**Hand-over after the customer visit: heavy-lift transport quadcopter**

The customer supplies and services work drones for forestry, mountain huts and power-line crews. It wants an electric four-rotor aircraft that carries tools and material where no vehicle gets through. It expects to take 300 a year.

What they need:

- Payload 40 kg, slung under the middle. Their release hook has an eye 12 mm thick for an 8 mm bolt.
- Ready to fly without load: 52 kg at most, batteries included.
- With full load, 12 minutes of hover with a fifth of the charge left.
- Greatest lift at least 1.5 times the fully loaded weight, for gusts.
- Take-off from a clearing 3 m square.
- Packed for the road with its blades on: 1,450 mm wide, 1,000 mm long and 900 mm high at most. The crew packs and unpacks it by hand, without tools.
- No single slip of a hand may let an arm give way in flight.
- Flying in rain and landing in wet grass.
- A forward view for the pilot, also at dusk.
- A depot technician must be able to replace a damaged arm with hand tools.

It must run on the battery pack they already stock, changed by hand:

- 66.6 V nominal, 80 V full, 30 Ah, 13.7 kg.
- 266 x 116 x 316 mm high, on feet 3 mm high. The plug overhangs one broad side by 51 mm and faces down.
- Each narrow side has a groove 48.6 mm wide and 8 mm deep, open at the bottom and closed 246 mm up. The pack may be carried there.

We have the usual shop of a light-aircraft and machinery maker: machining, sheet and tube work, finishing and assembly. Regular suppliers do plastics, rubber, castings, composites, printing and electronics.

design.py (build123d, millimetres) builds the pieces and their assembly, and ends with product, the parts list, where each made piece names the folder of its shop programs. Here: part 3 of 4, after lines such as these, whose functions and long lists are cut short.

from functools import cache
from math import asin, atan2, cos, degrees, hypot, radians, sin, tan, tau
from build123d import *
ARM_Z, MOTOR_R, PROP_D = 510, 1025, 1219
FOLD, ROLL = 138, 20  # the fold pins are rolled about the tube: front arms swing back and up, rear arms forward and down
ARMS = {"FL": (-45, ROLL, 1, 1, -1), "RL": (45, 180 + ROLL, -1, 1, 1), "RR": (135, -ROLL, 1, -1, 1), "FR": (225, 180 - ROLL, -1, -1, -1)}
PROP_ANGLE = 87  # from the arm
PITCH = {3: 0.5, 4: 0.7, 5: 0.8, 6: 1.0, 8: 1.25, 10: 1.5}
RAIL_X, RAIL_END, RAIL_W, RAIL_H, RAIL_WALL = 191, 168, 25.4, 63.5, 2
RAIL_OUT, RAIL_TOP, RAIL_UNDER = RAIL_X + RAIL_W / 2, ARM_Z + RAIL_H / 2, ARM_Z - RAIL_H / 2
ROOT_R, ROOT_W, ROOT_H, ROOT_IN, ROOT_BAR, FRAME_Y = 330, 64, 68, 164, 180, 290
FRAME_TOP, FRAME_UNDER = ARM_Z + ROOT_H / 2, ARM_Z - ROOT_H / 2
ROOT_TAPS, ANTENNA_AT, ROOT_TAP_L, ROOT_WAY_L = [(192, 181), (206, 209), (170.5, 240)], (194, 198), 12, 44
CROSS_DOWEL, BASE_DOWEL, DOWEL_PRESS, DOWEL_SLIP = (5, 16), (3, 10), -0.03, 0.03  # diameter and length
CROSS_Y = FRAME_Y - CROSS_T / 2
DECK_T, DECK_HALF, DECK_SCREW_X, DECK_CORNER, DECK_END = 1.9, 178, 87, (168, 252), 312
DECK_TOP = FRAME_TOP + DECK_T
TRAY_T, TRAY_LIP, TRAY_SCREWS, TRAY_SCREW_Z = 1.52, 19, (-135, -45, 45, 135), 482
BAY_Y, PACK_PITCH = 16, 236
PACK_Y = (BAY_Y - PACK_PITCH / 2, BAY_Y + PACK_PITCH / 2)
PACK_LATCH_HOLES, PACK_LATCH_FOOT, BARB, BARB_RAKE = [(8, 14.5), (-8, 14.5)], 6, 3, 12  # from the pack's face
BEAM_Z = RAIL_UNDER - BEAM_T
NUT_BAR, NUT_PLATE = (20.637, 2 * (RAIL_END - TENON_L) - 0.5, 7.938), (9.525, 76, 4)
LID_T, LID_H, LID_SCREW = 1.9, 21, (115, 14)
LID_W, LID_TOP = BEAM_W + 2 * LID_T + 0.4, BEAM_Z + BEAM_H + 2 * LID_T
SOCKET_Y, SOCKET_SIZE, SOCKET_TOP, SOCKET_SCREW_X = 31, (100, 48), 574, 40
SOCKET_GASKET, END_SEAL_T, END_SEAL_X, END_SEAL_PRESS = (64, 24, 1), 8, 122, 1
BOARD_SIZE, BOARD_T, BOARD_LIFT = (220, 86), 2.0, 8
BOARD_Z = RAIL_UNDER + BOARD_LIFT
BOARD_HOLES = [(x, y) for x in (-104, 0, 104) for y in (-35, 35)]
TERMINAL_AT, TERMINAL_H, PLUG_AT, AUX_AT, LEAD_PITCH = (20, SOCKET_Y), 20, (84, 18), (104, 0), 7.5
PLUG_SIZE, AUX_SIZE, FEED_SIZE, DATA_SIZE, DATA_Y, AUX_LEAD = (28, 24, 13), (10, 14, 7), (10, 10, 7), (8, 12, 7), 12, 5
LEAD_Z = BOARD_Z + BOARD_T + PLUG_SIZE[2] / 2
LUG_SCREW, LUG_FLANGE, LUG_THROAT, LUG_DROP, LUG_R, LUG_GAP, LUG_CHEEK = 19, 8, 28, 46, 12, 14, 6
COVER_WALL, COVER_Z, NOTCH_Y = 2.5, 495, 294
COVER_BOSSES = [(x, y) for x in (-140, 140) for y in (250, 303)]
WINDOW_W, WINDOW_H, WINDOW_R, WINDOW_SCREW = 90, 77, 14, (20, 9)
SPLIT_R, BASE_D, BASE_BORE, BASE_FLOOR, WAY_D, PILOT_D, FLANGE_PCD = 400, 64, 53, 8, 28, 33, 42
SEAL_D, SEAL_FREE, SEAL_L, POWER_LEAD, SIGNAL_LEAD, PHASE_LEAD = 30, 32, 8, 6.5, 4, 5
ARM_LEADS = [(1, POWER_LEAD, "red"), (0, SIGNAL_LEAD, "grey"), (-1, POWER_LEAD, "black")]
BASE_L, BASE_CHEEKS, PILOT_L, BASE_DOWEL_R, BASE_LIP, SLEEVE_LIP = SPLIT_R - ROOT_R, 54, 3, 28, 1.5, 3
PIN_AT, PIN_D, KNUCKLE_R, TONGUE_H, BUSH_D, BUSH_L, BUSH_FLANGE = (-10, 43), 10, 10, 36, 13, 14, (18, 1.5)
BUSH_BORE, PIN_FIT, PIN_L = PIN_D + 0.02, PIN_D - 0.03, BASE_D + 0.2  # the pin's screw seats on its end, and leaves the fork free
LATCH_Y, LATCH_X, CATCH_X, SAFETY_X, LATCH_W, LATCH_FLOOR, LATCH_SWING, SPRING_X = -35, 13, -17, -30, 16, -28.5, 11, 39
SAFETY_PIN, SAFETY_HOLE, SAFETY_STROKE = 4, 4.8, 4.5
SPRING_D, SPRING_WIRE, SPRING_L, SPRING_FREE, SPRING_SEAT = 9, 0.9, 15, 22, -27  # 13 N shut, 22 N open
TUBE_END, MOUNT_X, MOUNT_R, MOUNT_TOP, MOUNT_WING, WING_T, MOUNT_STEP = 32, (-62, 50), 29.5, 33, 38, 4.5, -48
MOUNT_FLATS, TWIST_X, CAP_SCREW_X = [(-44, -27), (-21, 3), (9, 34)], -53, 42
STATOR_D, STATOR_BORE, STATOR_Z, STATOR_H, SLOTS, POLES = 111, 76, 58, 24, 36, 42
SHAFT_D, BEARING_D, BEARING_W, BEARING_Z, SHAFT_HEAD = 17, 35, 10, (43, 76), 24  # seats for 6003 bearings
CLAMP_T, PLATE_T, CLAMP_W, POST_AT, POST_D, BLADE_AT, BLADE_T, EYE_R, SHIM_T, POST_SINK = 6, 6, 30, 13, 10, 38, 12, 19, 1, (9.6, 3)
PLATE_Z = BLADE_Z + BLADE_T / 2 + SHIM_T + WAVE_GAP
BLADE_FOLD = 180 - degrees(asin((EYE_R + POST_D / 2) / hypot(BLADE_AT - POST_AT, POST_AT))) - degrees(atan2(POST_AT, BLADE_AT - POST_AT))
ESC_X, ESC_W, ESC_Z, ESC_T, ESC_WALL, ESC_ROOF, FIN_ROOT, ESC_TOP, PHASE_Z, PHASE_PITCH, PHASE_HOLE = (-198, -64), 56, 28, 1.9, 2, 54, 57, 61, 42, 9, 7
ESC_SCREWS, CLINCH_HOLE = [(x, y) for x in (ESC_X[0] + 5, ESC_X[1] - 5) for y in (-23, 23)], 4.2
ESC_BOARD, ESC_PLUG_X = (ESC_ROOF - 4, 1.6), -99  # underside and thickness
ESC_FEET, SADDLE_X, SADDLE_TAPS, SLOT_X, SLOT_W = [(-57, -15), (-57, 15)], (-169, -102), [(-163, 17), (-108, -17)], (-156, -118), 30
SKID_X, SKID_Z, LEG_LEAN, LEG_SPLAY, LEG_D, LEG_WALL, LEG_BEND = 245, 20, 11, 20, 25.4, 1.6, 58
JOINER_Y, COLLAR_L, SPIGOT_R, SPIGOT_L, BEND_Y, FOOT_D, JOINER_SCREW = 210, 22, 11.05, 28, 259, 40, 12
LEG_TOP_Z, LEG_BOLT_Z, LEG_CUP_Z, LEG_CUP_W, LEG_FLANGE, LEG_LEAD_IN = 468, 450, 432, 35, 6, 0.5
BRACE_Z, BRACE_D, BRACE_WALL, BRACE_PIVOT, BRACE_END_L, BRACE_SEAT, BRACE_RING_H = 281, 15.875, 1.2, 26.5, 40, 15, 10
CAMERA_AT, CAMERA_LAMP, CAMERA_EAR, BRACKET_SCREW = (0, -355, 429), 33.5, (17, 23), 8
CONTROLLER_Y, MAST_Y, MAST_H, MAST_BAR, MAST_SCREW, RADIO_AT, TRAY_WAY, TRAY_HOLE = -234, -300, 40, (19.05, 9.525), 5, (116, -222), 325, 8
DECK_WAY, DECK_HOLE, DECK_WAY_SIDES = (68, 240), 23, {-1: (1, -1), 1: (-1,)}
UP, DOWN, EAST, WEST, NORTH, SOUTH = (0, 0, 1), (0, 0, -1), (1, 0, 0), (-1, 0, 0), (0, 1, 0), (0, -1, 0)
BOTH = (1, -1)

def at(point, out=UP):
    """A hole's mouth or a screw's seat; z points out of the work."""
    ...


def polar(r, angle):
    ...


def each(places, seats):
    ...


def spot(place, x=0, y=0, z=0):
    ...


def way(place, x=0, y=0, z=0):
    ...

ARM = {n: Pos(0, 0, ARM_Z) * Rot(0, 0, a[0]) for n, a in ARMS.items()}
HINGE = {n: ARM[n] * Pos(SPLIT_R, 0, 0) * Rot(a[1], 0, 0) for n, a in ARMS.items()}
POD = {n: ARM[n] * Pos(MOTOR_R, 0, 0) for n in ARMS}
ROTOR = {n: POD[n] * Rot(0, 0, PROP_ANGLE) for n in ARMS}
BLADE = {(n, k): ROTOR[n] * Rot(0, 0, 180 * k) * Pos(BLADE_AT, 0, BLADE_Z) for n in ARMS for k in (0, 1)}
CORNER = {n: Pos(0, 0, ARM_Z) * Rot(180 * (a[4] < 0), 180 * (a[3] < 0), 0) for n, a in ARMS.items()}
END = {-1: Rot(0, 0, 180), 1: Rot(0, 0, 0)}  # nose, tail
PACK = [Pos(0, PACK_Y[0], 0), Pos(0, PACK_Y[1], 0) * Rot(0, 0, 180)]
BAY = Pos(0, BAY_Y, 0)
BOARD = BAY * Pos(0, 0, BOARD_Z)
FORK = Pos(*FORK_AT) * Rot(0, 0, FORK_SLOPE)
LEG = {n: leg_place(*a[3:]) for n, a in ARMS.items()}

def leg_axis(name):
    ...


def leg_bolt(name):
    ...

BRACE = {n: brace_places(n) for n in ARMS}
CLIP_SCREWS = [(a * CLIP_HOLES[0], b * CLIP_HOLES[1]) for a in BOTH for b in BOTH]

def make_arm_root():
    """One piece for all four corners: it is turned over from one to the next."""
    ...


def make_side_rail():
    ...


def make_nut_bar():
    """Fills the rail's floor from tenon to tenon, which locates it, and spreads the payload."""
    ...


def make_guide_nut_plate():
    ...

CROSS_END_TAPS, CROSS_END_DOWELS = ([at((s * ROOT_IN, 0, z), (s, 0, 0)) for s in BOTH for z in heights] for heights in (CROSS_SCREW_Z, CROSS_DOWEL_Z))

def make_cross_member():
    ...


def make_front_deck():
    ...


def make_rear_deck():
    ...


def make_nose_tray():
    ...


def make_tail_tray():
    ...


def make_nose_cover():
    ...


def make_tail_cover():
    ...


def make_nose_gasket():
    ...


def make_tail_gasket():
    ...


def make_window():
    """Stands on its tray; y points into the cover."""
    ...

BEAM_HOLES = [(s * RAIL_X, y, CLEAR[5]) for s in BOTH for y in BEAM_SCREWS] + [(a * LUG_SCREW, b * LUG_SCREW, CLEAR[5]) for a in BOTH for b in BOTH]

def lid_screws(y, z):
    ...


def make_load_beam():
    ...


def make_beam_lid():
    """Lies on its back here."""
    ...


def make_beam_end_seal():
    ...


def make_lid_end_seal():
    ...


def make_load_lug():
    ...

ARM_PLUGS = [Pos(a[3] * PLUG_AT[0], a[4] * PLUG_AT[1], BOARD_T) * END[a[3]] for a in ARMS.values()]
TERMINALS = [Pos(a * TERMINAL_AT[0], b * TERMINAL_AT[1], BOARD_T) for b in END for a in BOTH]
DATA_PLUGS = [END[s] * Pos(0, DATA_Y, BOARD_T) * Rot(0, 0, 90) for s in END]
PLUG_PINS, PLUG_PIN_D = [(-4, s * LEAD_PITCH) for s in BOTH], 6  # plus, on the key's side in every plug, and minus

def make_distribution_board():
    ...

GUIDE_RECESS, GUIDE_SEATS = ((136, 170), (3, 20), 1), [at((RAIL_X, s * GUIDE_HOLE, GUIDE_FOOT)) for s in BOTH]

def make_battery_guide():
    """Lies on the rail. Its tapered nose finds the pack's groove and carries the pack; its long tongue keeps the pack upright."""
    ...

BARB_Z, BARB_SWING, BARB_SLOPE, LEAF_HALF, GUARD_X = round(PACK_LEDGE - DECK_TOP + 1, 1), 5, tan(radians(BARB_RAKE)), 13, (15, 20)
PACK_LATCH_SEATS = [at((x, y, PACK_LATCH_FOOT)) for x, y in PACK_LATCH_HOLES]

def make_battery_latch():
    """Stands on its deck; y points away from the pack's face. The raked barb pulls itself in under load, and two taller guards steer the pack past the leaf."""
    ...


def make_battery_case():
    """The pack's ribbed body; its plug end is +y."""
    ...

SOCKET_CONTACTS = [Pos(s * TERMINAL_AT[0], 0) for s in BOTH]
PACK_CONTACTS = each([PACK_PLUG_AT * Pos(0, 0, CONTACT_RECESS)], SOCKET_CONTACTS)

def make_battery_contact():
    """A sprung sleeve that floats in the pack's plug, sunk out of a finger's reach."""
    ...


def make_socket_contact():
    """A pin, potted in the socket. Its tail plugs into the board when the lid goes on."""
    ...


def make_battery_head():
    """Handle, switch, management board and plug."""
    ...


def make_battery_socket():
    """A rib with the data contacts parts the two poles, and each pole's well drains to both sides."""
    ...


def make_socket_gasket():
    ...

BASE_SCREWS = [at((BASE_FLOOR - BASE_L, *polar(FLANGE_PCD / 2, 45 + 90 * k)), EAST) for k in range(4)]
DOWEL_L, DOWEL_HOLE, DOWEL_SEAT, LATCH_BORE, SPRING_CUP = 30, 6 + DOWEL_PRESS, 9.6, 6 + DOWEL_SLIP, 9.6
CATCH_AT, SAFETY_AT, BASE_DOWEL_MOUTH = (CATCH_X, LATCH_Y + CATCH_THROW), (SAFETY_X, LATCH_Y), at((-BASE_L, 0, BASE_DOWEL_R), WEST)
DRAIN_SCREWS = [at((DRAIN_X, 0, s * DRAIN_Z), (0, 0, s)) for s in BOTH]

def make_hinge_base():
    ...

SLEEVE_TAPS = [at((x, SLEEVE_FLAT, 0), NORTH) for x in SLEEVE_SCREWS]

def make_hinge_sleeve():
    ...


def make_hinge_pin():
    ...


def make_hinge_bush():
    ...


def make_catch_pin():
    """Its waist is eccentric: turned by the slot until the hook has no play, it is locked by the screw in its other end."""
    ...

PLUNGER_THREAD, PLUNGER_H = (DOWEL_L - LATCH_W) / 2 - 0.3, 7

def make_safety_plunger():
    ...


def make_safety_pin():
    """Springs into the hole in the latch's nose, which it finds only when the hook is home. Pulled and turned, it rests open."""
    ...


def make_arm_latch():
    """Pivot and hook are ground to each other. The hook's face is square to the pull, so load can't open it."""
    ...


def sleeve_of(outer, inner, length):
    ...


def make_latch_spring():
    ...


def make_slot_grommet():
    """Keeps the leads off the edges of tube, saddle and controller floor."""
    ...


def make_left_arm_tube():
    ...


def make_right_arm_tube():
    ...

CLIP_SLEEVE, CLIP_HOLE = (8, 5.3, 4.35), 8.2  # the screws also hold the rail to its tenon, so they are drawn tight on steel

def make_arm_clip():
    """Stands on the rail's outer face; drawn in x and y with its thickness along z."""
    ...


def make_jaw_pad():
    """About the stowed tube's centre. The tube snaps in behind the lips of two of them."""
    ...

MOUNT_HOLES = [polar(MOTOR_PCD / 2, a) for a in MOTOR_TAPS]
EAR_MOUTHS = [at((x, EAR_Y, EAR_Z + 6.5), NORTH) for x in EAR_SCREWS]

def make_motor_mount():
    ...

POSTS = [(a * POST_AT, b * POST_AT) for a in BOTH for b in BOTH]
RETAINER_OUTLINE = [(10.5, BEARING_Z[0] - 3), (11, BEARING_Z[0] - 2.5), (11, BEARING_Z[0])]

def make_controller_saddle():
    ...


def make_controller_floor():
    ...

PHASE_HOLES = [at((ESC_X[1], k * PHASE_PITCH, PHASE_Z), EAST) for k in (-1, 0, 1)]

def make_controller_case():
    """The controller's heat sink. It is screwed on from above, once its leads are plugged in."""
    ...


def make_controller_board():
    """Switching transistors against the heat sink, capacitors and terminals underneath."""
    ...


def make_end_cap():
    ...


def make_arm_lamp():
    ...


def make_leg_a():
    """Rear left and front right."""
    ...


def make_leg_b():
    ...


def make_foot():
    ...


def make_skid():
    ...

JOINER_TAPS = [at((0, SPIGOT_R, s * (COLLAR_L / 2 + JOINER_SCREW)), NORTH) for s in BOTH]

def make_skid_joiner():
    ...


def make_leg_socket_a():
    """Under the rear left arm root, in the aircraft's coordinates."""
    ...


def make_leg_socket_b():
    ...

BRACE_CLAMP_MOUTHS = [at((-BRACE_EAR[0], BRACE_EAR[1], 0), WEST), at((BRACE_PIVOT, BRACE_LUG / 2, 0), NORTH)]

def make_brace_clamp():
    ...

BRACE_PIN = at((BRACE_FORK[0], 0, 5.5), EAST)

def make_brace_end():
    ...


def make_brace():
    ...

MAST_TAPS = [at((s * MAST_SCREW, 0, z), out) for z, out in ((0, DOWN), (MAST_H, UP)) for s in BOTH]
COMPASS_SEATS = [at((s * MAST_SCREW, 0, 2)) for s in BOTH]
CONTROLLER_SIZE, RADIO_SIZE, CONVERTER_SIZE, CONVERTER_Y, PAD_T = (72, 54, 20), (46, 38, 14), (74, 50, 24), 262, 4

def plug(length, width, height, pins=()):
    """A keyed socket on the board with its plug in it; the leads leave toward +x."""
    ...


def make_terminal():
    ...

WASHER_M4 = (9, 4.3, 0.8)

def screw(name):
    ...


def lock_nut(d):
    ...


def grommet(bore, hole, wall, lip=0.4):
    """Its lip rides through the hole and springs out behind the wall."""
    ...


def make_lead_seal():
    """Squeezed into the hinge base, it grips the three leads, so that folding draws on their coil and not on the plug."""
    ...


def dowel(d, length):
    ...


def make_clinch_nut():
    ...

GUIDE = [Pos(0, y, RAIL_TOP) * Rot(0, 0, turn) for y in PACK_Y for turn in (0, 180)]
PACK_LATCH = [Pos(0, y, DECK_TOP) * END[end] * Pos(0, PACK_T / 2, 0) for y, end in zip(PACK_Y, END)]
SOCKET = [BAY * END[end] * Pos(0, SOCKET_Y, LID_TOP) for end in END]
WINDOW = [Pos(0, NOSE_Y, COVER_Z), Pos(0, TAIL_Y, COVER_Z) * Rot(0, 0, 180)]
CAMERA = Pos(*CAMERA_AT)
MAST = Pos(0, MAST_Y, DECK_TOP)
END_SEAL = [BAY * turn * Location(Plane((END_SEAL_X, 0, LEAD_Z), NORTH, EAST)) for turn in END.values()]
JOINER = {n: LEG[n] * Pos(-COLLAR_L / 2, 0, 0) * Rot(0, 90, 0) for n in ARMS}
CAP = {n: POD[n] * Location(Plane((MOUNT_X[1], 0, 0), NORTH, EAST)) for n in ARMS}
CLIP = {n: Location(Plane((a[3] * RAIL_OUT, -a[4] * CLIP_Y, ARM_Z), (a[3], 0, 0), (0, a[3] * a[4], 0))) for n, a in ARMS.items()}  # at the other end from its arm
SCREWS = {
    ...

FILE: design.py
    "Root top screw": ("ISO7380 M5x8", [at((a[3] * x, a[4] * y, FRAME_TOP)) for a in ARMS.values() for x, y in ROOT_TAPS[:2]]),
    "Beam screw": ("ISO7380 M5x16", [BAY * at((x, y, BEAM_Z), DOWN) for x, y, _ in BEAM_HOLES[:6]]),
    "Lug screw": ("ISO7380 M5x10", [BAY * at((x, y, RAIL_UNDER)) for x, y, _ in BEAM_HOLES[6:]]),
    "Load bolt": ("ISO4762 M8x40", [BAY * at((LUG_GAP / 2 + LUG_CHEEK, 0, BEAM_Z - LUG_DROP), EAST)]),
    "Board screw": ("ISO7380 M3x14", [BOARD * at((x, y, BOARD_T)) for x, y in BOARD_HOLES]),
    "Socket screw": ("ISO7380 M4x10", each(SOCKET, [at((s * SOCKET_SCREW_X, 0, -LID_T), DOWN) for s in BOTH])),
    "Lid screw": ("ISO7380 M3x6", each([BAY], lid_screws(LID_W / 2, LID_TOP - LID_SCREW[1]))),
    "Guide screw": ("ISO7380 M4x12", each(GUIDE, [seat * Pos(0, 0, WASHER_M4[2]) for seat in GUIDE_SEATS])),
    "Leg socket screw": ("ISO4762 M5x16", [at((a[3] * x, a[4] * y, FRAME_UNDER - LEG_FLANGE), DOWN) for a in ARMS.values() for x, y in ROOT_TAPS]),
    "Leg bolt": ("ISO7380 M5x45", [leg_bolt(n) for n in ARMS]),
    "Joiner screw": ("ISO7380 M4x6", each(JOINER, [p * Pos(0, 0, LEG_D / 2 - SPIGOT_R) for p in JOINER_TAPS])),
    "Brace clamp screw": ("ISO7380 M4x12", [clamp * BRACE_CLAMP_MOUTHS[0] for clamp, _ in BRACE.values()]),
    "Brace screw": ("ISO7380 M4x16", [fork * BRACE_PIN for _, fork in BRACE.values()]),
    "Hinge base screw": ("ISO4762 M6x20", each(HINGE, BASE_SCREWS)),
    "Hinge pin screw": ("ISO7380 M6x12", each(HINGE, [at((*PIN_AT, BASE_D / 2 - PIN_L - 1.6), DOWN)])),
    "Catch screw": ("ISO7380 M4x5", each(HINGE, [at((*CATCH_AT, -DOWEL_L / 2 - WASHER_M4[2]), DOWN)])),
    "Drain screw": ("ISO7380 M4x5", each(HINGE, DRAIN_SCREWS)),
    "Sleeve screw": ("ISO7380 M5x8", each(HINGE, SLEEVE_TAPS)),  # their tips end flush with the tube's bore
    "Mount clamp screw": ("ISO4762 M4x16", each(POD, EAR_MOUTHS)),
    "Anti-twist screw": ("ISO7380 M4x8", each(POD, [at((TWIST_X, MOUNT_R, 0), NORTH)])),
    "Motor screw": ("ISO4762 M4x12", each(POD, [at((x, y, MOUNT_TOP - WING_T), DOWN) for x, y in MOUNT_HOLES])),
    "Retainer screw": ("ISO7380 M6x16", each(ROTOR, [at((0, 0, RETAINER_OUTLINE[0][1]), DOWN)])),
    "Blade clamp screw": ("ISO4762 M5x35", each(ROTOR, [at((x, y, PLATE_Z + PLATE_T - POST_SINK[1])) for x, y in POSTS])),
    "Blade bolt": ("ISO7380 M6x12", each(ROTOR, [at((s * BLADE_AT, 0, PLATE_Z + PLATE_T)) for s in BOTH])),
    "Controller case screw": ("ISO4762 M3x35", each(POD, [at((x, y, FIN_ROOT)) for x, y in ESC_SCREWS])),
    "Saddle screw": ("ISO7380 M3x8", each(POD, [at((x, y, ESC_Z + ESC_T)) for x, y in SADDLE_TAPS])),
    "Controller foot screw": ("ISO7380 M4x8", each(POD, [at((x, y, ESC_Z + ESC_T)) for x, y in ESC_FEET])),
    "Cap screw": ("ISO7380 M3x8", each(POD, [at((CAP_SCREW_X, s * MOUNT_R, 0), (0, s, 0)) for s in BOTH])),
    "Deck corner screw": ("ISO7380 M4x12", each(END, [at((s * DECK_CORNER[0], DECK_CORNER[1], DECK_TOP)) for s in BOTH])),
    "Deck screw": ("ISO7380 M4x10", each(END, [at((s * DECK_SCREW_X, CROSS_Y, DECK_TOP)) for s in BOTH])),
    "Battery latch screw": ("ISO7380 M4x16", each(PACK_LATCH, PACK_LATCH_SEATS)),
    "Mast screw": ("ISO7380 M4x10", [MAST * mouth * Pos(0, 0, DECK_T) for mouth in MAST_TAPS[:2]]),
    "Compass screw": ("ISO7380 M4x10", each([MAST * Pos(0, 0, MAST_H)], COMPASS_SEATS)),
    "Cover screw": ("TAPPING 4.8x16", each(END, [at((x, y, FRAME_TOP), DOWN) for x, y in COVER_BOSSES])),
    "Window screw": ("TAPPING 2.9x9.5", each(WINDOW, [at((s * WINDOW_SCREW[0], WINDOW_SCREW[1], -TRAY_T), DOWN) for s in BOTH])),
    "Tray screw": ("ISO7380 M4x10", each(END, [at((x, FRAME_Y + TRAY_T, TRAY_SCREW_Z), NORTH) for x in TRAY_SCREWS])),
    "Bracket screw": ("ISO7380 M3x8", [at((0, CAMERA_AT[1] + s * BRACKET_SCREW, COVER_Z)) for s in BOTH]),
    "Camera screw": ("ISO7380 M3x8", [CAMERA * at((s * (CAMERA_EAR[0] + TRAY_T), 0, CAMERA_EAR[1]), (s, 0, 0)) for s in BOTH]),
}


def screws(name):
    standard, seats = SCREWS[name]
    return placed(screw(standard), seats)


def placed(part, places, only=None):
    return [places[n] * part for n in only or places] if isinstance(places, dict) else [place * part for place in places]


# ---------------------------------------------------------------- the product
NUMBER = {n: k + 1 for k, n in enumerate(ARMS)}
TUBE = {"FL": "Left arm tube-1", "RL": "Left arm tube-2", "RR": "Right arm tube-1", "FR": "Right arm tube-2"}
PARKED = {"FL": 0, "RL": 25, "RR": 25, "FR": 0}  # the rear blades are turned outward to pass the front hinges
PAIRED = {"FL": ("B", 1), "RL": ("A", 1), "RR": ("B", 2), "FR": ("A", 2)}  # which hand and copy of leg and socket


def copies(name, count, first=1):
    return [f"{name}-{k}" for k in range(first, first + count)]


def of(arm, *names, count=1):
    """That arm's copies of these pieces."""
    return [c for name in names for c in copies(name, count, (NUMBER[arm] - 1) * count + 1)]


def blade(arm, k):
    return f"Blade {'CCW' if ARMS[arm][2] > 0 else 'CW'}-{2 * PAIRED[arm][1] - 1 + k}"


def battery(k):
    return [f"Battery case-{k}", f"Battery head-{k}", *copies("Battery contact", 2, 2 * k - 1)]


def handed(arm, name):
    return f"{name} {PAIRED[arm][0]}-{PAIRED[arm][1]}"


def share(name, k, parts):
    """The numbers of the k-th share of a kind of screw."""
    count = len(SCREWS[name][1]) // parts
    return range((k - 1) * count + 1, k * count + 1)


def screws_of(arm, *names):
    return [f"{name}-{k}" for name in names for k in share(name, NUMBER[arm], 4)]


BOARD_SOCKETS = [*copies("Power terminal", 4), *copies("Arm plug", 4), *copies("Data plug", 2), "Avionics plug-1", "Converter plug-1"]


def put(names, source=None, travel=20):
    return {"put": [names] if isinstance(names, str) else names, **({"from": list(source), "travel": travel} if source is not None else {})}


def tighten(name, k=1, parts=1):
    """One step for each direction from which these screws go in."""
    standard, seats = SCREWS[name]
    ways = {}
    for number in share(name, k, parts):
        ways.setdefault(tuple(round(v, 5) + 0.0 for v in way(seats[number - 1], z=1)), []).append(f"{name}-{number}")
    return [put(names, source, float(standard.split("x")[-1]) + 2) for source, names in ways.items()]


def one_by_one(name, travel):
    return [put(f"{name}-{k}", way(seat, z=1), travel) for k, seat in enumerate(SCREWS[name][1], 1)]


def group(name, steps, source, travel):
    return [{"group": name, "steps": steps}, put("@" + name, source, travel)]


def frame_side(front, rear):
    k = 1 if ARMS[front][3] > 0 else 2
    steps = [put(f"Side rail-{k}"), put(f"Nut bar-{k}", NORTH, 280)]
    for n in (front, rear):
        root = [put(of(n, "Arm root")), put(of(n, "Base dowel"), way(ARM[n], x=1), 8), put(of(n, "Guide nut plate"), UP, 6)]
        steps += [*group(f"root {n}", root, (0, ARMS[n][4], 0), 95), *tighten("Rail screw", NUMBER[n], 4)]
    return steps


def skid_frame(front, rear):
    steps = [put(f"Skid-{1 if ARMS[front][3] > 0 else 2}")]
    for n in (front, rear):
        k, out = NUMBER[n], (0, ARMS[n][4], 0)
        steps += [put(of(n, "Skid joiner"), out, 32),
                  *group(f"leg {n}", [put(handed(n, "Leg")), put(of(n, "Foot")) | {"in_place": "poured"}, put(of(n, "Brace clamp"), leg_axis(n), 220), *tighten("Brace clamp screw", k, 4),
                                      put(handed(n, "Leg socket"), leg_axis(n), 50), *tighten("Leg bolt", k, 4), put(of(n, "Leg nut"), way(leg_bolt(n), z=-1), 14)], out, 32),
                  *tighten("Joiner screw", k, 4)]
    return group(f"skid frame {front}", steps, DOWN, 30)

def arm_steps(n):
    k, out, pin, latch = NUMBER[n], way(ARM[n], x=1), way(HINGE[n], z=1), way(HINGE[n], y=-1)
    outer, inner, bushes = (of(n, name, count=2) for name in ("Bearing outer ring", "Bearing inner ring", "Hinge bush"))
    washers = of(n, "Blade washer", count=4)
    bell = [put(of(n, "Rotor bell")), put(of(n, "Rotor shaft"), UP, 60), put(of(n, "Flux ring"), DOWN, 10), put(of(n, "Rotor magnets"), DOWN, 35)]
    motor = [put(of(n, "Motor base")), put([outer[0], inner[0]], DOWN, 25), put(of(n, "Bearing spacer"), UP, 40), put([outer[1], inner[1]], UP, 15),
             put(of(n, "Stator core", "Stator winding"), UP, 40), *group(f"bell {n}", bell, UP, 50), put(of(n, "Shaft retainer"), DOWN, 15), *tighten("Retainer screw", k, 4)]
    floor = [put(of(n, "Controller floor")), put(of(n, "Clinch nut", count=4), DOWN, 4)]
    controller = [put(of(n, "Controller case")), put(of(n, "Phase grommet", count=3), out, 6),
                  *group(f"controller board {n}", [put(of(n, "Speed controller")), put(of(n, "Controller plug"), DOWN, 15)], DOWN, 30)]
    arm = [put(of(n, "Hinge sleeve")), put(bushes[0], pin, 30), put(bushes[1], -pin, 30), put(TUBE[n], out, 85), *tighten("Sleeve screw", k, 4),
           put(of(n, "Controller saddle"), out, 210), put(of(n, "Motor mount"), out, 100), *group(f"controller floor {n}", floor, UP, 10),
           *(step for name in ("Anti-twist screw", "Mount clamp screw", "Controller foot screw", "Saddle screw") for step in tighten(name, k, 4)), put(of(n, "Slot grommet"), UP, 18),
           *group(f"cap {n}", [put(of(n, "End cap")), put(of(n, "Arm lamp"), out, 15)], out, 20), *tighten("Cap screw", k, 4)]
    base = [put(of(n, "Hinge base")), put(of(n, "Catch pin"), pin, 45), put(of(n, "Catch washer"), -pin, 12), *tighten("Catch screw", k, 4), *tighten("Drain screw", k, 4),
            put(of(n, "Lead seal"), -out, 12)]
    propeller = [put(of(n, "Blade clamp")), put(of(n, "Blade bush", count=2), DOWN, 26), put(washers[::2], UP, 20), put([blade(n, 0), blade(n, 1)], UP, 20), put(washers[1::2], UP, 8),
                 put(of(n, "Blade spring washer", count=2), UP, 8), put(of(n, "Clamp plate"), UP, 10), *tighten("Blade bolt", k, 4)]
    drive = [{"group": f"motor {n}", "steps": motor}, {"group": f"controller {n}", "steps": controller}, put([f"@motor {n}", f"@controller {n}"], UP, 75)]
    # The loom goes through the loose base before its slit seal, then into the root, and down the tube as the arm comes on.
    # Motor and controller are joined by their phase leads on the bench, and are plugged on last, together.
    return [*group(f"hinge base {n}", base, out, 10), *tighten("Hinge base screw", k, 4), *group(f"arm {n}", arm, out, 30),
            put(of(n, "Hinge pin"), pin, 70), put(of(n, "Hinge pin washer"), -pin, 5), *tighten("Hinge pin screw", k, 4),
            put(of(n, "Latch spring"), latch, 15), put(of(n, "Arm latch"), latch, 20), put(of(n, "Latch pin"), pin, 45), put(of(n, "Safety plunger", "Safety pin"), pin, 20),
            *drive, *tighten("Motor screw", k, 4), *tighten("Controller case screw", k, 4), *group(f"propeller {n}", propeller, UP, 10), *tighten("Blade clamp screw", k, 4)]


def assembly_order():
    board = [put("Distribution board-1"), put(BOARD_SOCKETS, UP, 10)]
    lid = [put("Beam lid-1"), put(copies("Socket gasket", 2), UP, 5), *(put([f"Battery socket-{k}", *copies("Socket contact", 2, 2 * k - 1)], UP, 42) for k in (1, 2)),
           *tighten("Socket screw"), put(copies("Lid end seal", 2), DOWN, 25)]
    beam = [put("Load beam-1"), put("Load lug-1", DOWN, 10), *tighten("Lug screw"), *tighten("Load bolt"), put("Load nut-1", WEST, 20), put(copies("Board spacer", 6), UP, 55),
            *group("board", board, UP, 50), *tighten("Board screw"), put(copies("Beam end seal", 2), UP, 55)]
    nose = [put("Nose tray-1"), put("Camera grommet-1", DOWN, 6), put("Window-1", UP, 10), *tighten("Window screw", 1, 2), put("Camera bracket-1", DOWN, 10), *tighten("Bracket screw"),
            put(copies("Bracket nut", 2), DOWN, 8), put(["Camera-1", *copies("Camera lens", 3)], DOWN, 20), *tighten("Camera screw")]
    steps = frame_side("FL", "RL")
    for k, ends in ((1, (WEST, EAST)), (2, (EAST, WEST))):
        dowels = [put(copies("Cross dowel", 2, 4 * k - 3 + 2 * e), side, 10) for e, side in enumerate(ends)]
        steps += group(f"cross member {k}", [put(f"Cross member-{k}"), *dowels], WEST, 10)
    steps += [*tighten("Cross screw", 1, 2), *group("right side", frame_side("FR", "RR"), WEST, 10), *tighten("Cross screw", 2, 2), *tighten("Root top screw"),
              put(copies("Battery guide", 4), UP, 10), put(copies("Guide washer", 8), UP, 10), *tighten("Guide screw")]
    for n, a in ARMS.items():
        steps += group(f"clip {n}", [put(of(n, "Arm clip")), put(of(n, "Jaw pad", count=2), NORTH, 15)], (a[3], 0, 0), 10)
        steps.append(put(of(n, "Clip sleeve", count=4), (a[3], 0, 0), 8))
    steps += [*tighten("Clip screw"), *group("load beam", beam, DOWN, 110), *tighten("Beam screw"), *skid_frame("FL", "RL"), *skid_frame("FR", "RR"), *one_by_one("Leg socket screw", 60)]
    for k, (left, right) in enumerate((("FL", "FR"), ("RL", "RR")), 1):
        brace = [put(f"Brace-{k}"), put(of(left, "Brace end"), EAST, 30), put(of(right, "Brace end"), WEST, 30)]
        steps += group(f"brace {k}", brace, way(BRACE[left][1], y=ARMS[left][4]), 25)
    steps += [*tighten("Brace screw"), *(step for n in ARMS for step in arm_steps(n)),
              put(["Front deck-1", "Rear deck-1"], UP, 10), *tighten("Deck corner screw"), *tighten("Deck screw"), put(copies("Deck grommet", 3), UP, 6),
              put(["Damping pad-1", "Radio receiver-1", "Positioning receiver-1", "Converter-1", "Compass mast-1"], UP, 10), *tighten("Mast screw"),
              put(["Flight controller-1", "Compass-1", *copies("Post antenna", 2)], UP, 12), *tighten("Compass screw"), put(copies("Whip antenna", 2), DOWN, 10),
              *group("lid", lid, UP, 40), *tighten("Lid screw"),  # once all the plugs are in the open board
              put(copies("Battery latch", 2), UP, 10), *tighten("Battery latch screw"), put(copies("Battery latch nut", 4), DOWN, 10),
              put(["Nose gasket-1", "Tail gasket-1"], UP, 10), put(["Nose cover-1", "Tail cover-1"], UP, 130), *one_by_one("Cover screw", 90),
              *group("nose tray", nose, DOWN, 85), *group("tail tray", [put("Tail tray-1"), put("Window-2", UP, 10), *tighten("Window screw", 2, 2)], DOWN, 85), *tighten("Tray screw")]
    return steps + [put(battery(k), UP, 320) for k in (1, 2)]


def moving_parts():
    bodies, joints, stops, springs, limbs = {"frame": []}, [], [], [], []
    for n in ARMS:
        arm, rotor, latch, safety, pin = f"arm {n}", f"rotor {n}", f"latch {n}", f"safety {n}", way(HINGE[n], z=1)
        bodies[arm] = [TUBE[n], *of(n, "Hinge sleeve", "Latch pin", "Latch spring", "Motor mount", "End cap", "Arm lamp", "Controller saddle", "Controller floor", "Controller case",
                                    "Speed controller", "Controller plug", "Slot grommet", "Motor base", "Stator core", "Stator winding"), *of(n, "Hinge bush", "Bearing outer ring", count=2),
                       *of(n, "Phase grommet", count=3), *of(n, "Clinch nut", count=4),
                       *screws_of(n, "Sleeve screw", "Mount clamp screw", "Anti-twist screw", "Motor screw", "Controller case screw", "Saddle screw", "Controller foot screw", "Cap screw")]
        bodies[latch], bodies[safety] = of(n, "Arm latch"), of(n, "Safety pin")
        bodies[rotor] = [*of(n, "Rotor shaft", "Bearing spacer", "Shaft retainer", "Rotor bell", "Flux ring", "Rotor magnets", "Blade clamp", "Clamp plate"),
                         *of(n, "Bearing inner ring", "Blade bush", "Blade spring washer", count=2), *of(n, "Blade washer", count=4), *screws_of(n, "Retainer screw", "Blade clamp screw", "Blade bolt")]
        # The latch holds the arm open; folded, the tube is held between the two jaw pads of its clip
        joints += [{"name": f"fold {n}", "type": "hinge", "on": "frame", "moves": arm, "at": spot(HINGE[n], *PIN_AT), "axis": pin, "range": [0, FOLD],
                    "after": {safety: SAFETY_STROKE, latch: LATCH_SWING, rotor: PARKED[n], **stowed(n)}, "holds_by": of(n, "Arm latch", "Catch pin")},
                   {"name": latch, "type": "hinge", "on": arm, "moves": latch, "at": spot(HINGE[n], LATCH_X, LATCH_Y), "axis": pin, "range": [0, LATCH_SWING], "after": {safety: SAFETY_STROKE}},
                   {"name": safety, "type": "slide", "on": "frame", "moves": safety, "at": spot(HINGE[n], *SAFETY_AT, DOWEL_L / 2), "axis": pin, "range": [0, SAFETY_STROKE],
                    "holds_by": of(n, "Safety plunger", "Safety pin")},
                   {"name": rotor, "type": "hinge", "on": arm, "moves": rotor, "at": spot(POD[n], z=STATOR_Z), "axis": [0, 0, ARMS[n][2]]}]
        for k in (0, 1):
            name = f"blade {n}{k + 1}"
            bodies[name] = [blade(n, k)]
            joints.append({"name": name, "type": "hinge", "on": rotor, "moves": name, "at": BLADE[n, k].position, "axis": UP, "range": [-round(BLADE_FOLD, 1), round(BLADE_FOLD, 1)],
                           "holds_by": [of(n, "Blade washer", count=4)[2 * k + 1], blade(n, k)]})
        stops += [{"joint": f"fold {n}", "at": 0, "between": of(n, "Hinge sleeve", "Hinge base")}, {"joint": f"fold {n}", "at": FOLD, "between": [TUBE[n], *of(n, "Arm clip")]},
                  {"joint": latch, "at": 0, "between": of(n, "Arm latch", "Catch pin")}, {"joint": latch, "at": LATCH_SWING, "between": of(n, "Arm latch", "Hinge sleeve")}]
        stops += [{"joint": safety, "at": end, "between": of(n, "Safety pin", "Safety plunger")} for end in (0, SAFETY_STROKE)]
        springs.append({"copy": of(n, "Latch spring")[0], "from": [arm, spot(HINGE[n], SPRING_X, SPRING_SEAT)], "to": [latch, spot(HINGE[n], SPRING_X, SPRING_SEAT - SPRING_L)]})
    for k, end in enumerate(("front", "rear")):
        pack, latch = f"{end} battery", f"{end} battery latch"
        bodies[pack] = battery(k + 1)
        limbs.append({"name": latch, "of": f"Battery latch-{k + 1}", "box": [[-LEAF_HALF - 1, -BARB - 1, 10], [LEAF_HALF + 1, 11, BARB_Z + 16]], "at": spot(PACK_LATCH[k], 0, 3, 10), "axis": way(PACK_LATCH[k], x=-1), "range": [0, BARB_SWING]})
        joints.append({"name": pack, "type": "slide", "on": "frame", "moves": pack, "at": [0, PACK_Y[k], RAIL_TOP], "axis": UP, "range": [0, 320], "comes_out": True, "after": {latch: BARB_SWING},
                       "holds_by": "hand"})  # only on its way out; once home, the barb of the battery latch keeps it down
        stops.append({"joint": pack, "at": 0, "between": [bodies[pack][0], f"Battery guide-{2 * k + 1}"]})
    return {"bodies": bodies, "joints": joints, "stops": stops, "springs": springs, "limbs": limbs}


def stowed(n, share=1):
    """Both blades folded back along their arm."""
    return {f"blade {n}1": share * (180 - PROP_ANGLE), f"blade {n}2": -share * PROP_ANGLE}


def joins():
    listed = [["Damping pad-1", "Front deck-1", "glue"], ["Flight controller-1", "Damping pad-1", "glue"], ["Radio receiver-1", "Front deck-1", "glue"],
              ["Positioning receiver-1", "Front deck-1", "glue"], ["Converter-1", "Rear deck-1", "glue"]]  # double-sided foam tape, which peels off
    listed += [["Nose gasket-1", "Front deck-1", "glue"], ["Tail gasket-1", "Rear deck-1", "glue"]]
    listed += [[c, seat, "glue"] for name, seat in (("Beam end seal", "Load beam-1"), ("Lid end seal", "Beam lid-1")) for c in copies(name, 2)]
    listed += [[c, "Distribution board-1", "solder"] for c in BOARD_SOCKETS]
    listed += [[c, f"Cross member-{k}", "press"] for k in (1, 2) for c in copies("Cross dowel", 4, 4 * k - 3)]
    for n, a in ARMS.items():
        listed += [[*of(n, *pair), "glue"] for pair in (("Stator core", "Motor base"), ("Rotor magnets", "Flux ring"), ("Flux ring", "Rotor bell"),
                                                        ("Speed controller", "Controller case"), ("Arm lamp", "End cap"))]
        listed += [[c, *of(n, seat), "glue"] for name, seat in (("Jaw pad", "Arm clip"), ("Bearing outer ring", "Motor base")) for c in of(n, name, count=2)]
        listed += [[*of(n, "Controller plug", "Speed controller"), "solder"], [*of(n, "Slot grommet", "Controller floor"), "glue"]]
        listed += [[*of(n, *pair), "press"] for pair in (("Latch pin", "Hinge sleeve"), ("Base dowel", "Arm root"), ("Lead seal", "Hinge base"), ("Rotor shaft", "Rotor bell"))]
        listed += [[c, *of(n, seat), "press"] for name, seat in (("Hinge bush", "Hinge sleeve"), ("Blade bush", "Blade clamp"), ("Bearing inner ring", "Rotor shaft")) for c in of(n, name, count=2)]
        listed += [[c, *of(n, "Controller floor"), "press"] for c in of(n, "Clinch nut", count=4)]
        listed += [[TUBE[n], *of(n, "Hinge sleeve"), "glue"], [*of(n, "Motor mount"), TUBE[n], "clamp"], [*of(n, "Brace clamp"), handed(n, "Leg"), "clamp"],
                   [*of(n, "Foot"), handed(n, "Leg"), "overmould"], [*of(n, "Brace end"), f"Brace-{1 if a[4] < 0 else 2}", "glue"]]
    return listed


def cable(d, colour, *points):
    return {"d": d, "finish": f"{colour} rubber", "through": [[body, list(point), list(Vector(heading).normalized())] for body, point, heading in points]}


def on(body, place, point, heading):
    return body, spot(place, *point), way(place, *heading)


COIL_FROM, COIL_R, COIL_PITCH, COIL_QUARTERS = 495, 16.5, 80, 14  # the leads' spare length, of which the fold takes 85
LAMP_COIL_FROM, LAMP_COIL_PITCH, LAMP_COIL_QUARTERS = -110, 50, 8  # spare length, to plug the lamp in while the controller is lifted
DATA_LOOP_X, DATA_LOOP_R, DATA_LOOP_Z = 65, 16, 513  # spare length, to plug the sockets in while the lid is off
BRAID_D = 22  # an expanding braided sleeve over the three leads where they cross the fold


def coil(start):
    """Points and headings of one lead's turns in the tube, from this angle about the arm. The coil widens and narrows over three quarter turns."""
    flare = (COIL_R - LEAD_PITCH) / 3
    for k in range(COIL_QUARTERS + 1):
        r, angle = min(COIL_R, LEAD_PITCH + flare * min(k, COIL_QUARTERS - k)), start + 90 * k
        outward = 0 if r == COIL_R else flare * (1 if 2 * k < COIL_QUARTERS else -1) / radians(90)
        yield (COIL_FROM + k * COIL_PITCH / 4, *polar(r, angle)), (COIL_PITCH / tau, *(a + b for a, b in zip(polar(r, angle + 90), polar(outward, angle))))


def arm_leads(n):
    """From the plug along the rail, through root and hinge, coiled in the tube, and up into the controller."""
    (_, _, _, sx, sy), arm = ARMS[n], f"arm {n}"
    leads = [cable(BRAID_D, "black", on("frame", ARM[n], (ROOT_R + BASE_FLOOR + 12, 0, 0), EAST), on(arm, ARM[n], (COIL_FROM - 35, 0, 0), EAST)) | {"finish": "black fabric"}]
    for k, d, colour in ARM_LEADS:
        e, outward, phase = k * LEAD_PITCH, sx * sy * k * LEAD_PITCH, k * PHASE_PITCH
        y = BAY_Y + sy * (PLUG_AT[1] + outward)
        frame = [((PLUG_AT[0] + PLUG_SIZE[0] / 2, y, LEAD_Z), EAST), ((END_SEAL_X + END_SEAL_T, y, LEAD_Z), EAST), ((160 - outward, BAY_Y + sy * (PLUG_AT[1] + 30), LEAD_Z), NORTH),
                 ((152, sy * 160, ARM_Z + e), NORTH), ((161, sy * 181, ARM_Z + e), (1, 1, 0)), ((208, sy * 212, ARM_Z + e), (1, 1, 0))]
        points = [("frame", (sx * p[0], *p[1:]), (sx * h[0], sy * h[1], 0)) for p, h in frame] + [on("frame", ARM[n], (ROOT_R + s * 10, 0, e), EAST) for s in (-1, 1)]
        points += [on(arm, ARM[n], p, h) for p, h in (((COIL_FROM - 35, 0, e), EAST), *coil(225 - 90 * k), ((COIL_FROM + COIL_QUARTERS * COIL_PITCH / 4 + 35, e, 0), EAST))]
        points += [on(arm, POD[n], p, h) for p, h in (((-190, e, 2), EAST), ((-138, e, 27), (4, 0, 3)), ((ESC_PLUG_X - PLUG_SIZE[0] / 2, e, PHASE_Z), (3, 0, 1)))]
        stator = (((-77, phase, PHASE_Z), EAST), ((-62, phase, PHASE_Z), EAST), ((-45, phase * 0.9, STATOR_Z - 6), (4, 0, 7)))
        leads += [cable(d, colour, *points), cable(PHASE_LEAD, "black", *(on(arm, POD[n], p, h) for p, h in stator))]
    turns = [((LAMP_COIL_FROM + k * LAMP_COIL_PITCH / 4, *polar(COIL_R, -90 * (k + 1))), (LAMP_COIL_PITCH / tau, *polar(COIL_R, -90 * (k + 2)))) for k in range(LAMP_COIL_QUARTERS + 1)]
    lamp = (((-152, 12.6, 50), (1, 0, -3)), ((-137, 12.6, 17), (1, 0, -2)), *turns, ((MOUNT_X[1] + 2, 0, 0), EAST))
    return leads + [cable(2.5, "grey", *(on(arm, POD[n], p, h) for p, h in lamp))]


def frame_leads():
    def fixed(d, colour, *points):
        return cable(d, colour, *(("frame", p, h) for p, h in points))

    def under_deck(sx, sy, x=0, y=0):
        """Up through a deck's cable way."""
        return [((sx * 104, sy * 228, 520), (-sx * 3, sy, 0)), ((sx * (DECK_WAY[0] + x), sy * (DECK_WAY[1] + y), FRAME_TOP - 2), (-sx * 0.2, 0, 1))]

    board, socket, radio = BOARD_Z + BOARD_T, DECK_TOP + PAD_T + CONTROLLER_SIZE[2] / 2, DECK_TOP + RADIO_SIZE[2] / 2
    side, radio_in = CONTROLLER_SIZE[0] / 2 + 3, RADIO_AT[0] - RADIO_SIZE[0] / 2 - 3
    leads = []
    for sx, sy, end in ((1, -1, (side, CONTROLLER_Y - 9, socket)), (-1, 1, (-CONVERTER_SIZE[0] / 2 - 3, CONVERTER_Y - 8, DECK_TOP + CONVERTER_SIZE[2] / 2 + 2))):
        leads.append(fixed(AUX_LEAD, "grey", ((sx * (AUX_AT[0] + AUX_SIZE[0] / 2), BAY_Y, LEAD_Z - 2), (sx, 0, 0.2)), ((sx * (END_SEAL_X + END_SEAL_T), BAY_Y, LEAD_Z), (sx, 0, 0)),
                           ((sx * 150, BAY_Y + sy * 3, 503), (sx, 0.4 * sy, 0.8)), ((sx * 168, BAY_Y + sy * 45, 524), (0, sy, 0)), ((sx * 158, sy * 155, 526), (-sx * 0.2, sy, 0)),
                           ((sx * 140, sy * 205, 527), (-sx * 0.6, sy, 0)),
                           *under_deck(sx, sy, -3), (end, (-sx, 0, 0))))
    loop = [(Vector(DATA_LOOP_X, 0, DATA_LOOP_Z) + polar(DATA_LOOP_R, angle), (*polar(1, angle + 90), 0)) for angle in (-90, 0, 90)]
    data = [((0, SOCKET_Y, LID_TOP - 5), DOWN), ((2, 16, DATA_LOOP_Z), (1, -3, 0)), *loop, ((12, 24, DATA_LOOP_Z), (-2, 1, 0)), ((0, 33, board + 14), DOWN),
            ((0, DATA_Y + DATA_SIZE[0] / 2, board + DATA_SIZE[2] / 2), SOUTH)]
    for s in BOTH:
        leads.append(cable(3, "grey", *(on("frame", BAY * END[s], p, h) for p, h in data)))
        x, y = s * ANTENNA_AT[0], -ANTENNA_AT[1]
        leads.append(fixed(4, "grey", ((s * radio_in, RADIO_AT[1] + 5, radio), (-s, 0, 0)), ((s * side, CONTROLLER_Y + 9, socket), (-s, 0, 0))))
        for to, start, heading, z in ((-1, FRAME_TOP - 9, DOWN, 526), (1, FRAME_UNDER - 1, UP, 494)):
            ends = ((to * radio_in, RADIO_AT[1] - 5 + 2 * s, radio), (to, 0, 0))
            across = [((s * 60, y - 16, 514 + 3 * to), (-s, 0, 0)), ((to * 40, y - 34, 516), (to * 2, -1, 0))] if s != to else under_deck(to, -1)[:1]
            leads.append(fixed(2.5, "black", ((x, y, start), heading), ((s * 180, y - 7, z), (-s, -0.2, 0)), ((s * 150, y - 11, z), (-s, -0.2, 0)), *across,
                               ((to * (DECK_WAY[0] + 3), -DECK_WAY[1] + 3 * s, FRAME_TOP - 3), UP), ends))
    leads.append(fixed(4, "grey", ((24, MAST_Y, DECK_TOP + MAST_H + 4), EAST), ((54, MAST_Y + 28, socket + 14), (0, 1, -0.6)), ((side, CONTROLLER_Y, socket + 1), WEST)))
    leads.append(fixed(4, "black", ((0, CAMERA_AT[1] + 15, CAMERA_AT[2]), NORTH), ((0, -TRAY_WAY, CAMERA_AT[2] + 17), UP), ((0, -TRAY_WAY, 520), UP),
                       ((-34, -305, socket), (-1, 2, 0)), ((-58, CONTROLLER_Y - 26, socket), NORTH), ((-side, CONTROLLER_Y - 8, socket), EAST)))
    return leads


def made(material, finish, *names):
    return {name: {"folder": name.lower().replace(" ", "_"), "material": material, "finish": finish} for name in names}


def bought(name, grams, finish="black plastic", material="ABS", **more):
    return {"bought": name, "grams": grams, "finish": finish, "material": material, **more}


def catalogue(standard):
    """The aircraft flies in rain, so its fasteners are stainless."""
    return {"bought": standard, "finish": "stainless steel"}


def thread(d, start, end, male=False):
    return {"male": male, "d": d, "pitch": PITCH[d], "from": list(start), "to": list(end)}


def pieces():
    black, dark, yellow = "#2a2a2c anodised", "#262628 plastic", "#f2e63a plastic"
    stator, pack = "wound stator 111 x 24, 36 slots, 60 rpm/V, 80 V 150 A, for a brushless outer-rotor motor", "smart lithium battery 18S 66.6 V 30 Ah with switch, precharge, interlock, fuse, protection, thermistors and CAN"
    tube, camera, socket = "carbon fibre tube 50 x 47 x 651, chamfered, slotted and drilled", "pilot's camera with two LED lamps 12 V 8 W", "battery socket, 2 poles 80 V 300 A and 4 data contacts on a lead"
    plunger = "indexing plunger M6, pin 4, spring-loaded, with rest position"
    blades = "48 inch folding propeller blade of carbon-fibre-filled nylon, from a matched and balanced pair"
    return {
        **made("aluminium 6061-T6", black, "Side rail", "Arm root", "Cross member", "Leg socket A", "Leg socket B", "Leg A", "Leg B", "Skid", "Skid joiner", "Brace", "Brace clamp", "Brace end",
               "Motor mount", "Controller saddle", "Controller case", "Motor base", "Rotor bell", "Compass mast", "Battery guide"),
        **made("aluminium 6061-T6", "aluminium", "Bearing spacer", "Nut bar"),
        **made("aluminium 7075-T6", black, "Hinge base", "Hinge sleeve", "Blade clamp", "Clamp plate", "Load lug"),
        **made("stainless steel 420", "blackened steel", "Arm latch"),
        **made("stainless steel 420", "stainless steel", "Hinge pin", "Catch pin"),
        **made("aluminium 5052-H32", black, "Front deck", "Rear deck", "Nose tray", "Tail tray", "Load beam", "Beam lid", "Controller floor", "Camera bracket"),
        **made("stainless steel 303", "stainless steel", "Rotor shaft", "Shaft retainer", "Blade bush"),
        **made("stainless steel 304", "stainless steel", "Latch spring", "Guide nut plate"),
        **made("mild steel S235", "#2a2a2c paint", "Flux ring"),
        **made("phosphor bronze", "bronze", "Hinge bush"),
        **made("ASA", yellow, "Nose cover", "Tail cover"),
        **made("PC", dark, "Window", "End cap"),
        **made("PA6-GF30", dark, "Arm clip"),
        **made("PA12", dark, "Battery latch"),
        **made("rubber EPDM", "black rubber", "Jaw pad", "Socket gasket"),
        **made("foam", "black rubber", "Foot", "Damping pad", "Nose gasket", "Tail gasket", "Beam end seal", "Lid end seal"),
        **made("FR4", "green", "Distribution board"),
        "Blade CCW": bought(blades + ", anticlockwise", 230, "#48484a plastic", "carbon fibre"),
        "Blade CW": bought(blades + ", clockwise", 230, "#48484a plastic", "carbon fibre"),
        "Left arm tube": bought(tube + ", left", 230, "#3c3c3e plastic", "carbon fibre"),
        "Right arm tube": bought(tube + ", right", 230, "#3c3c3e plastic", "carbon fibre"),
        "Stator core": bought(stator, 545, "steel", "electrical steel M270-35A"),
        "Stator winding": bought(stator, 380, "copper", "copper"),
        "Rotor magnets": bought("magnet set, 42 arc magnets N42SH in a comb, 116.3 x 112 x 24", 120, "nickel", "neodymium"),
        "Bearing outer ring": {"bought": "BEARING 6003"},  # with two rubber seals and C3 play
        "Bearing inner ring": {"bought": "BEARING 6003"},
        "Speed controller": bought("sensorless speed controller board 80 V 150 A, surges to 100 V, with a 12 V outlet for the lamp, potted", 130, "#1d5c34 plastic", "FR4"),
        "Arm lamp": bought("LED navigation lamp 12 V 1 W", 8, "#8a8a8c plastic", "PC"),
        "Blade washer": bought("acetal thrust washer 12.2 x 30 x 1", 0.8, "black plastic", "acetal (POM)"),
        "Blade spring washer": catalogue("DIN137 M12"),
        "Safety plunger": bought(plunger, 3, "blackened steel", "stainless steel 303", threads=[thread(6, (0, 0, 0), (0, 0, -PLUNGER_THREAD), True)]),
        "Safety pin": bought(plunger, 5, "blackened steel", "stainless steel 303"),
        "Slot grommet": bought("oblong rubber grommet 38 x 30", 2, "black rubber", "rubber EPDM"),
        "Phase grommet": bought("rubber grommet 5 x 7 for a wall of 2", 0.1, "black rubber", "rubber EPDM"),
        "Camera grommet": bought("rubber grommet 4.5 x 8 for a wall of 1.5", 0.2, "black rubber", "rubber EPDM"),
        "Deck grommet": bought("rubber grommet 20 x 23 for a wall of 2", 0.8, "black rubber", "rubber EPDM"),
        "Lead seal": bought("slit rubber cable seal 32 x 8 for leads of 6.5, 4 and 6.5", 6, "black rubber", "rubber EPDM"),
        "Clip sleeve": bought("steel spacer sleeve 5.3 x 8 x 4.35", 1, "stainless steel", "stainless steel 303"),
        "Latch pin": catalogue(f"ISO2338 6x{DOWEL_L}"),  # hardened, to ISO 8734
        "Cross dowel": catalogue("ISO2338 {}x{}".format(*CROSS_DOWEL)),
        "Base dowel": catalogue("ISO2338 {}x{}".format(*BASE_DOWEL)),
        "Catch washer": catalogue("ISO7089 M4"),
        "Guide washer": catalogue("ISO7089 M4"),
        "Clinch nut": catalogue("CLINCH M3"),
        "Hinge pin washer": catalogue("ISO7089 M6"),
        "Load nut": catalogue("ISO7040 M8"),
        "Leg nut": catalogue("ISO7040 M5"),
        "Battery latch nut": catalogue("ISO10511 M4"),
        "Bracket nut": catalogue("ISO10511 M3"),
        "Board spacer": bought("nylon spacer 3.2 x 6 x 8", 0.2, "white plastic", "PA6"),
        "Power terminal": bought("sprung bullet socket 8 mm 300 A for soldering into a board", 10, "brass", "brass"),
        **dict.fromkeys(("Arm plug", "Controller plug"), bought("keyed plug and socket, 2 poles 150 A and 2 signal pins", 24, "#e8b820 plastic", "PA6")),
        "Avionics plug": bought("keyed plug and socket, 12 poles 3 A", 2, "white plastic", "PA6"),
        "Converter plug": bought("keyed plug and socket, 4 poles 250 V 8 A", 2, "white plastic", "PA6"),
        "Data plug": bought("keyed plug and socket, 4 poles 1 A", 1, "white plastic", "PA6"),
        "Battery socket": bought(socket, 90, dark, "PA6-GF30", threads=[thread(4, (s * SOCKET_SCREW_X, 0, 0), (s * SOCKET_SCREW_X, 0, 10)) for s in BOTH]),
        "Socket contact": bought(socket, 23, "brass", "brass"),
        "Battery contact": bought(pack, 8, "brass", "brass"),
        "Battery case": bought(pack, 13000, "#454547 plastic", "PC"),
        "Battery head": bought(pack, 670, "#77777a plastic", "PC"),
        "Flight controller": bought("flight controller with gyros, accelerometers and barometer 12 V 5 W", 90),
        "Radio receiver": bought("radio and video link 12 V 6 W", 45),
        "Positioning receiver": bought("two-antenna RTK receiver 12 V 2 W", 40),
        "Converter": bought("DC converter 80 V to 12 V 60 W, surges to 100 V", 120, "aluminium", "aluminium"),
        "Compass": bought("compass and satellite receiver 5 V 0.5 W", 30),
        "Post antenna": bought("helical RTK antenna", 25, dark, threads=[thread(8, (0, 0, 0), (0, 0, -9), True)]),
        "Whip antenna": bought("whip antenna 2.4 GHz", 10, dark, threads=[thread(6, (0, 0, 0), (0, 0, -6), True)]),
        "Camera": bought(camera, 85, dark, threads=[thread(3, (s * CAMERA_EAR[0], 0, CAMERA_EAR[1]), (s * (CAMERA_EAR[0] - 8), 0, CAMERA_EAR[1])) for s in BOTH]),
        "Camera lens": bought(camera, 1.5, "#d8d8dc plastic", "glass"),
        # Machine screws without a lock nut go in with medium thread locker, the retainer screws above all
        **{name: catalogue(standard) for name, (standard, _) in SCREWS.items()},
    }


def show():
    def all_arms(move):
        return {name: value for n in ARMS for name, value in move(n).items()}

    return [{"move": all_arms(lambda n: {f"rotor {n}": 1800 + PARKED[n]}), "seconds": 2.5, "steady": True},
            {"move": all_arms(lambda n: {f"safety {n}": SAFETY_STROKE, **stowed(n)}), "seconds": 0.6},
            {"move": all_arms(lambda n: {f"latch {n}": LATCH_SWING}), "seconds": 0.2},
            {"move": all_arms(lambda n: {f"fold {n}": FOLD}), "seconds": 1.3},
            {"move": all_arms(lambda n: {f"fold {n}": 0}), "seconds": 1.3},
            {"move": all_arms(lambda n: {f"latch {n}": 0}), "seconds": 0.2},
            {"move": all_arms(lambda n: {f"safety {n}": 0, **stowed(n, 0)}), "seconds": 0.6},
            {"move": all_arms(lambda n: {f"rotor {n}": 2880}), "seconds": 1.5, "steady": True}]


if __name__ == "__main__":
    DIAGONAL_A, DIAGONAL_B = ("RL", "FR"), ("FL", "RR")
    HALF_TURN = [Rot(0, 0, 0), Rot(0, 0, 180)]
    BEARING_SEATS = [Pos(0, 0, z) for z in BEARING_Z]
    assembly = Compound(children=[
        *placed(make_side_rail(), [Pos(s * RAIL_X, 0, ARM_Z) for s in BOTH]),  # Side rail
        *placed(make_nut_bar(), [Pos(s * RAIL_X, 0, RAIL_UNDER + RAIL_WALL + NUT_BAR[2] / 2) for s in BOTH]),  # Nut bar
        *placed(make_guide_nut_plate(), [Pos(a[3] * RAIL_X, a[4] * PACK_PITCH / 2, RAIL_TOP - RAIL_WALL - NUT_PLATE[2] / 2) for a in ARMS.values()]),  # Guide nut plate
        *placed(make_arm_root(), CORNER),  # Arm root
        *placed(make_cross_member(), each(END, [Pos(0, CROSS_Y, ARM_Z)])),  # Cross member
        *placed(dowel(*CROSS_DOWEL), each(END, [Pos(0, CROSS_Y, ARM_Z) * mouth * Pos(0, 0, -CROSS_DOWEL[1] / 2) for mouth in CROSS_END_DOWELS])),  # Cross dowel
        *placed(make_arm_clip(), CLIP),  # Arm clip
        *placed(sleeve_of(*CLIP_SLEEVE), each(CLIP, [at((0, z, y), EAST) for y, z in CLIP_SCREWS])),  # Clip sleeve
        *placed(make_jaw_pad(), each(CLIP, [FORK, FORK * Rot(180, 0, 0)])),  # Jaw pad
        END[-1] * Pos(0, 0, FRAME_TOP) * make_front_deck(),  # Front deck-1
        Pos(0, 0, FRAME_TOP) * make_rear_deck(),  # Rear deck-1
        *placed(grommet(DECK_HOLE - 3, DECK_HOLE, DECK_T, 0.7), [END[e] * Pos(s * DECK_WAY[0], DECK_WAY[1], DECK_TOP) for e in END for s in DECK_WAY_SIDES[e]]),  # Deck grommet
        END[-1] * Pos(0, 0, COVER_Z) * make_nose_tray(),  # Nose tray-1
        Pos(0, 0, COVER_Z) * make_tail_tray(),  # Tail tray-1
        Location() * make_nose_cover(),  # Nose cover-1
        Location() * make_tail_cover(),  # Tail cover-1
        END[-1] * Pos(0, 0, DECK_TOP) * make_nose_gasket(),  # Nose gasket-1
        Pos(0, 0, DECK_TOP) * make_tail_gasket(),  # Tail gasket-1
        *placed(make_window(), WINDOW),  # Window
        BAY * Pos(0, 0, BEAM_Z) * make_load_beam(),  # Load beam-1
        BAY * Pos(0, 0, LID_TOP) * Rot(180, 0, 0) * make_beam_lid(),  # Beam lid-1
        *placed(make_beam_end_seal(), END_SEAL),  # Beam end seal
        *placed(make_lid_end_seal(), END_SEAL),  # Lid end seal
        BAY * Pos(0, 0, BEAM_Z) * make_load_lug(),  # Load lug-1
        BAY * at((-LUG_GAP / 2 - LUG_CHEEK, 0, BEAM_Z - LUG_DROP), WEST) * lock_nut(8),  # Load nut-1
        BOARD * make_distribution_board(),  # Distribution board-1
        *placed(sleeve_of(6, 3.2, BOARD_LIFT), [BOARD * Pos(x, y, -BOARD_LIFT) for x, y in BOARD_HOLES]),  # Board spacer
        *placed(make_terminal(), each([BOARD], TERMINALS)),  # Power terminal
        *placed(plug(*PLUG_SIZE, PLUG_PINS), each([BOARD], ARM_PLUGS)),  # Arm plug
        BOARD * Pos(*AUX_AT, BOARD_T) * plug(*AUX_SIZE),  # Avionics plug-1
        BOARD * END[-1] * Pos(*AUX_AT, BOARD_T) * plug(*FEED_SIZE),  # Converter plug-1
        *placed(plug(*DATA_SIZE), each([BOARD], DATA_PLUGS)),  # Data plug
        *placed(make_socket_gasket(), SOCKET),  # Socket gasket
        *placed(make_battery_socket(), SOCKET),  # Battery socket
        *placed(make_socket_contact(), each(SOCKET, SOCKET_CONTACTS)),  # Socket contact
        *placed(make_battery_guide(), GUIDE),  # Battery guide
        *placed(sleeve_of(*WASHER_M4), each(GUIDE, GUIDE_SEATS)),  # Guide washer
        *placed(make_battery_latch(), PACK_LATCH),  # Battery latch
        *placed(lock_nut(4), each(PACK_LATCH, [at((x, y, -DECK_T), DOWN) for x, y in PACK_LATCH_HOLES])),  # Battery latch nut
        *placed(make_battery_case(), PACK),  # Battery case
        *placed(make_battery_head(), PACK),  # Battery head
        *placed(make_battery_contact(), each(PACK, PACK_CONTACTS)),  # Battery contact
        *placed(make_leg_socket_a(), HALF_TURN),  # Leg socket A

        *placed(make_leg_socket_b(), HALF_TURN),  # Leg socket B
        *placed(make_leg_a(), LEG, DIAGONAL_A),  # Leg A
        *placed(make_leg_b(), LEG, DIAGONAL_B),  # Leg B
        *placed(lock_nut(5), [leg_bolt(n) * at((0, 0, -LEG_CUP_W), DOWN) for n in ARMS]),  # Leg nut
        *placed(make_foot(), LEG),  # Foot
        *placed(make_skid_joiner(), JOINER),  # Skid joiner
        *placed(make_skid(), [LEG[n] * Pos(-JOINER_Y - COLLAR_L / 2, 0, 0) for n in DIAGONAL_A]),  # Skid
        *placed(make_brace_clamp(), [clamp for clamp, _ in BRACE.values()]),  # Brace clamp
        *placed(make_brace_end(), [fork for _, fork in BRACE.values()]),  # Brace end
        *placed(make_brace(), [BRACE[n][1] * Pos(0, 0, BRACE_SEAT + 0.1) for n in ("FL", "RL")]),  # Brace
        *placed(make_hinge_base(), HINGE),  # Hinge base
        *placed(dowel(*BASE_DOWEL), each(HINGE, [BASE_DOWEL_MOUTH * Pos(0, 0, -BASE_DOWEL[1] / 2)])),  # Base dowel
        *placed(make_lead_seal(), each(ARM, [Pos(ROOT_R - PILOT_L, 0, 0)])),  # Lead seal
        *placed(make_hinge_sleeve(), HINGE),  # Hinge sleeve
        *placed(make_hinge_bush(), each(HINGE, [at((*PIN_AT, s * TONGUE_H / 2), (0, 0, s)) for s in BOTH])),  # Hinge bush
        *placed(make_hinge_pin(), each(HINGE, [Pos(*PIN_AT, BASE_D / 2)])),  # Hinge pin
        *placed(sleeve_of(12, 6.4, 1.6), each(HINGE, [at((*PIN_AT, BASE_D / 2 - PIN_L), DOWN)])),  # Hinge pin washer
        *placed(make_arm_latch(), each(HINGE, [Pos(LATCH_X, LATCH_Y, 0)])),  # Arm latch
        *placed(dowel(6, DOWEL_L), each(HINGE, [Pos(LATCH_X, LATCH_Y, -DOWEL_L / 2)])),  # Latch pin
        *placed(make_catch_pin(), each(HINGE, [Pos(*CATCH_AT)])),  # Catch pin
        *placed(sleeve_of(*WASHER_M4), each(HINGE, [at((*CATCH_AT, -DOWEL_L / 2), DOWN)])),  # Catch washer
        *placed(make_safety_plunger(), each(HINGE, [Pos(*SAFETY_AT, DOWEL_L / 2)])),  # Safety plunger
        *placed(make_safety_pin(), each(HINGE, [Pos(*SAFETY_AT, DOWEL_L / 2)])),  # Safety pin
        *placed(make_latch_spring(), each(HINGE, [at((SPRING_X, SPRING_SEAT, 0), SOUTH)])),  # Latch spring
        *placed(make_left_arm_tube(), POD, ("FL", "RL")),  # Left arm tube
        *placed(make_right_arm_tube(), POD, ("RR", "FR")),  # Right arm tube
        *placed(make_motor_mount(), POD),  # Motor mount
        *placed(make_end_cap(), CAP),  # End cap
        *placed(make_arm_lamp(), CAP),  # Arm lamp
        *placed(make_controller_saddle(), POD),  # Controller saddle
        *placed(make_controller_floor(), POD),  # Controller floor
        *placed(make_clinch_nut(), each(POD, [at((x, y, ESC_Z), DOWN) for x, y in ESC_SCREWS])),  # Clinch nut
        *placed(make_slot_grommet(), POD),  # Slot grommet
        *placed(make_controller_case(), POD),  # Controller case
        *placed(grommet(PHASE_LEAD + 0.1, PHASE_HOLE, ESC_WALL), each(POD, PHASE_HOLES)),  # Phase grommet
        *placed(make_controller_board(), POD),  # Speed controller
        *placed(plug(*PLUG_SIZE), each(POD, [Pos(ESC_PLUG_X, 0, ESC_BOARD[0]) * Rot(0, 180, 0)])),  # Controller plug
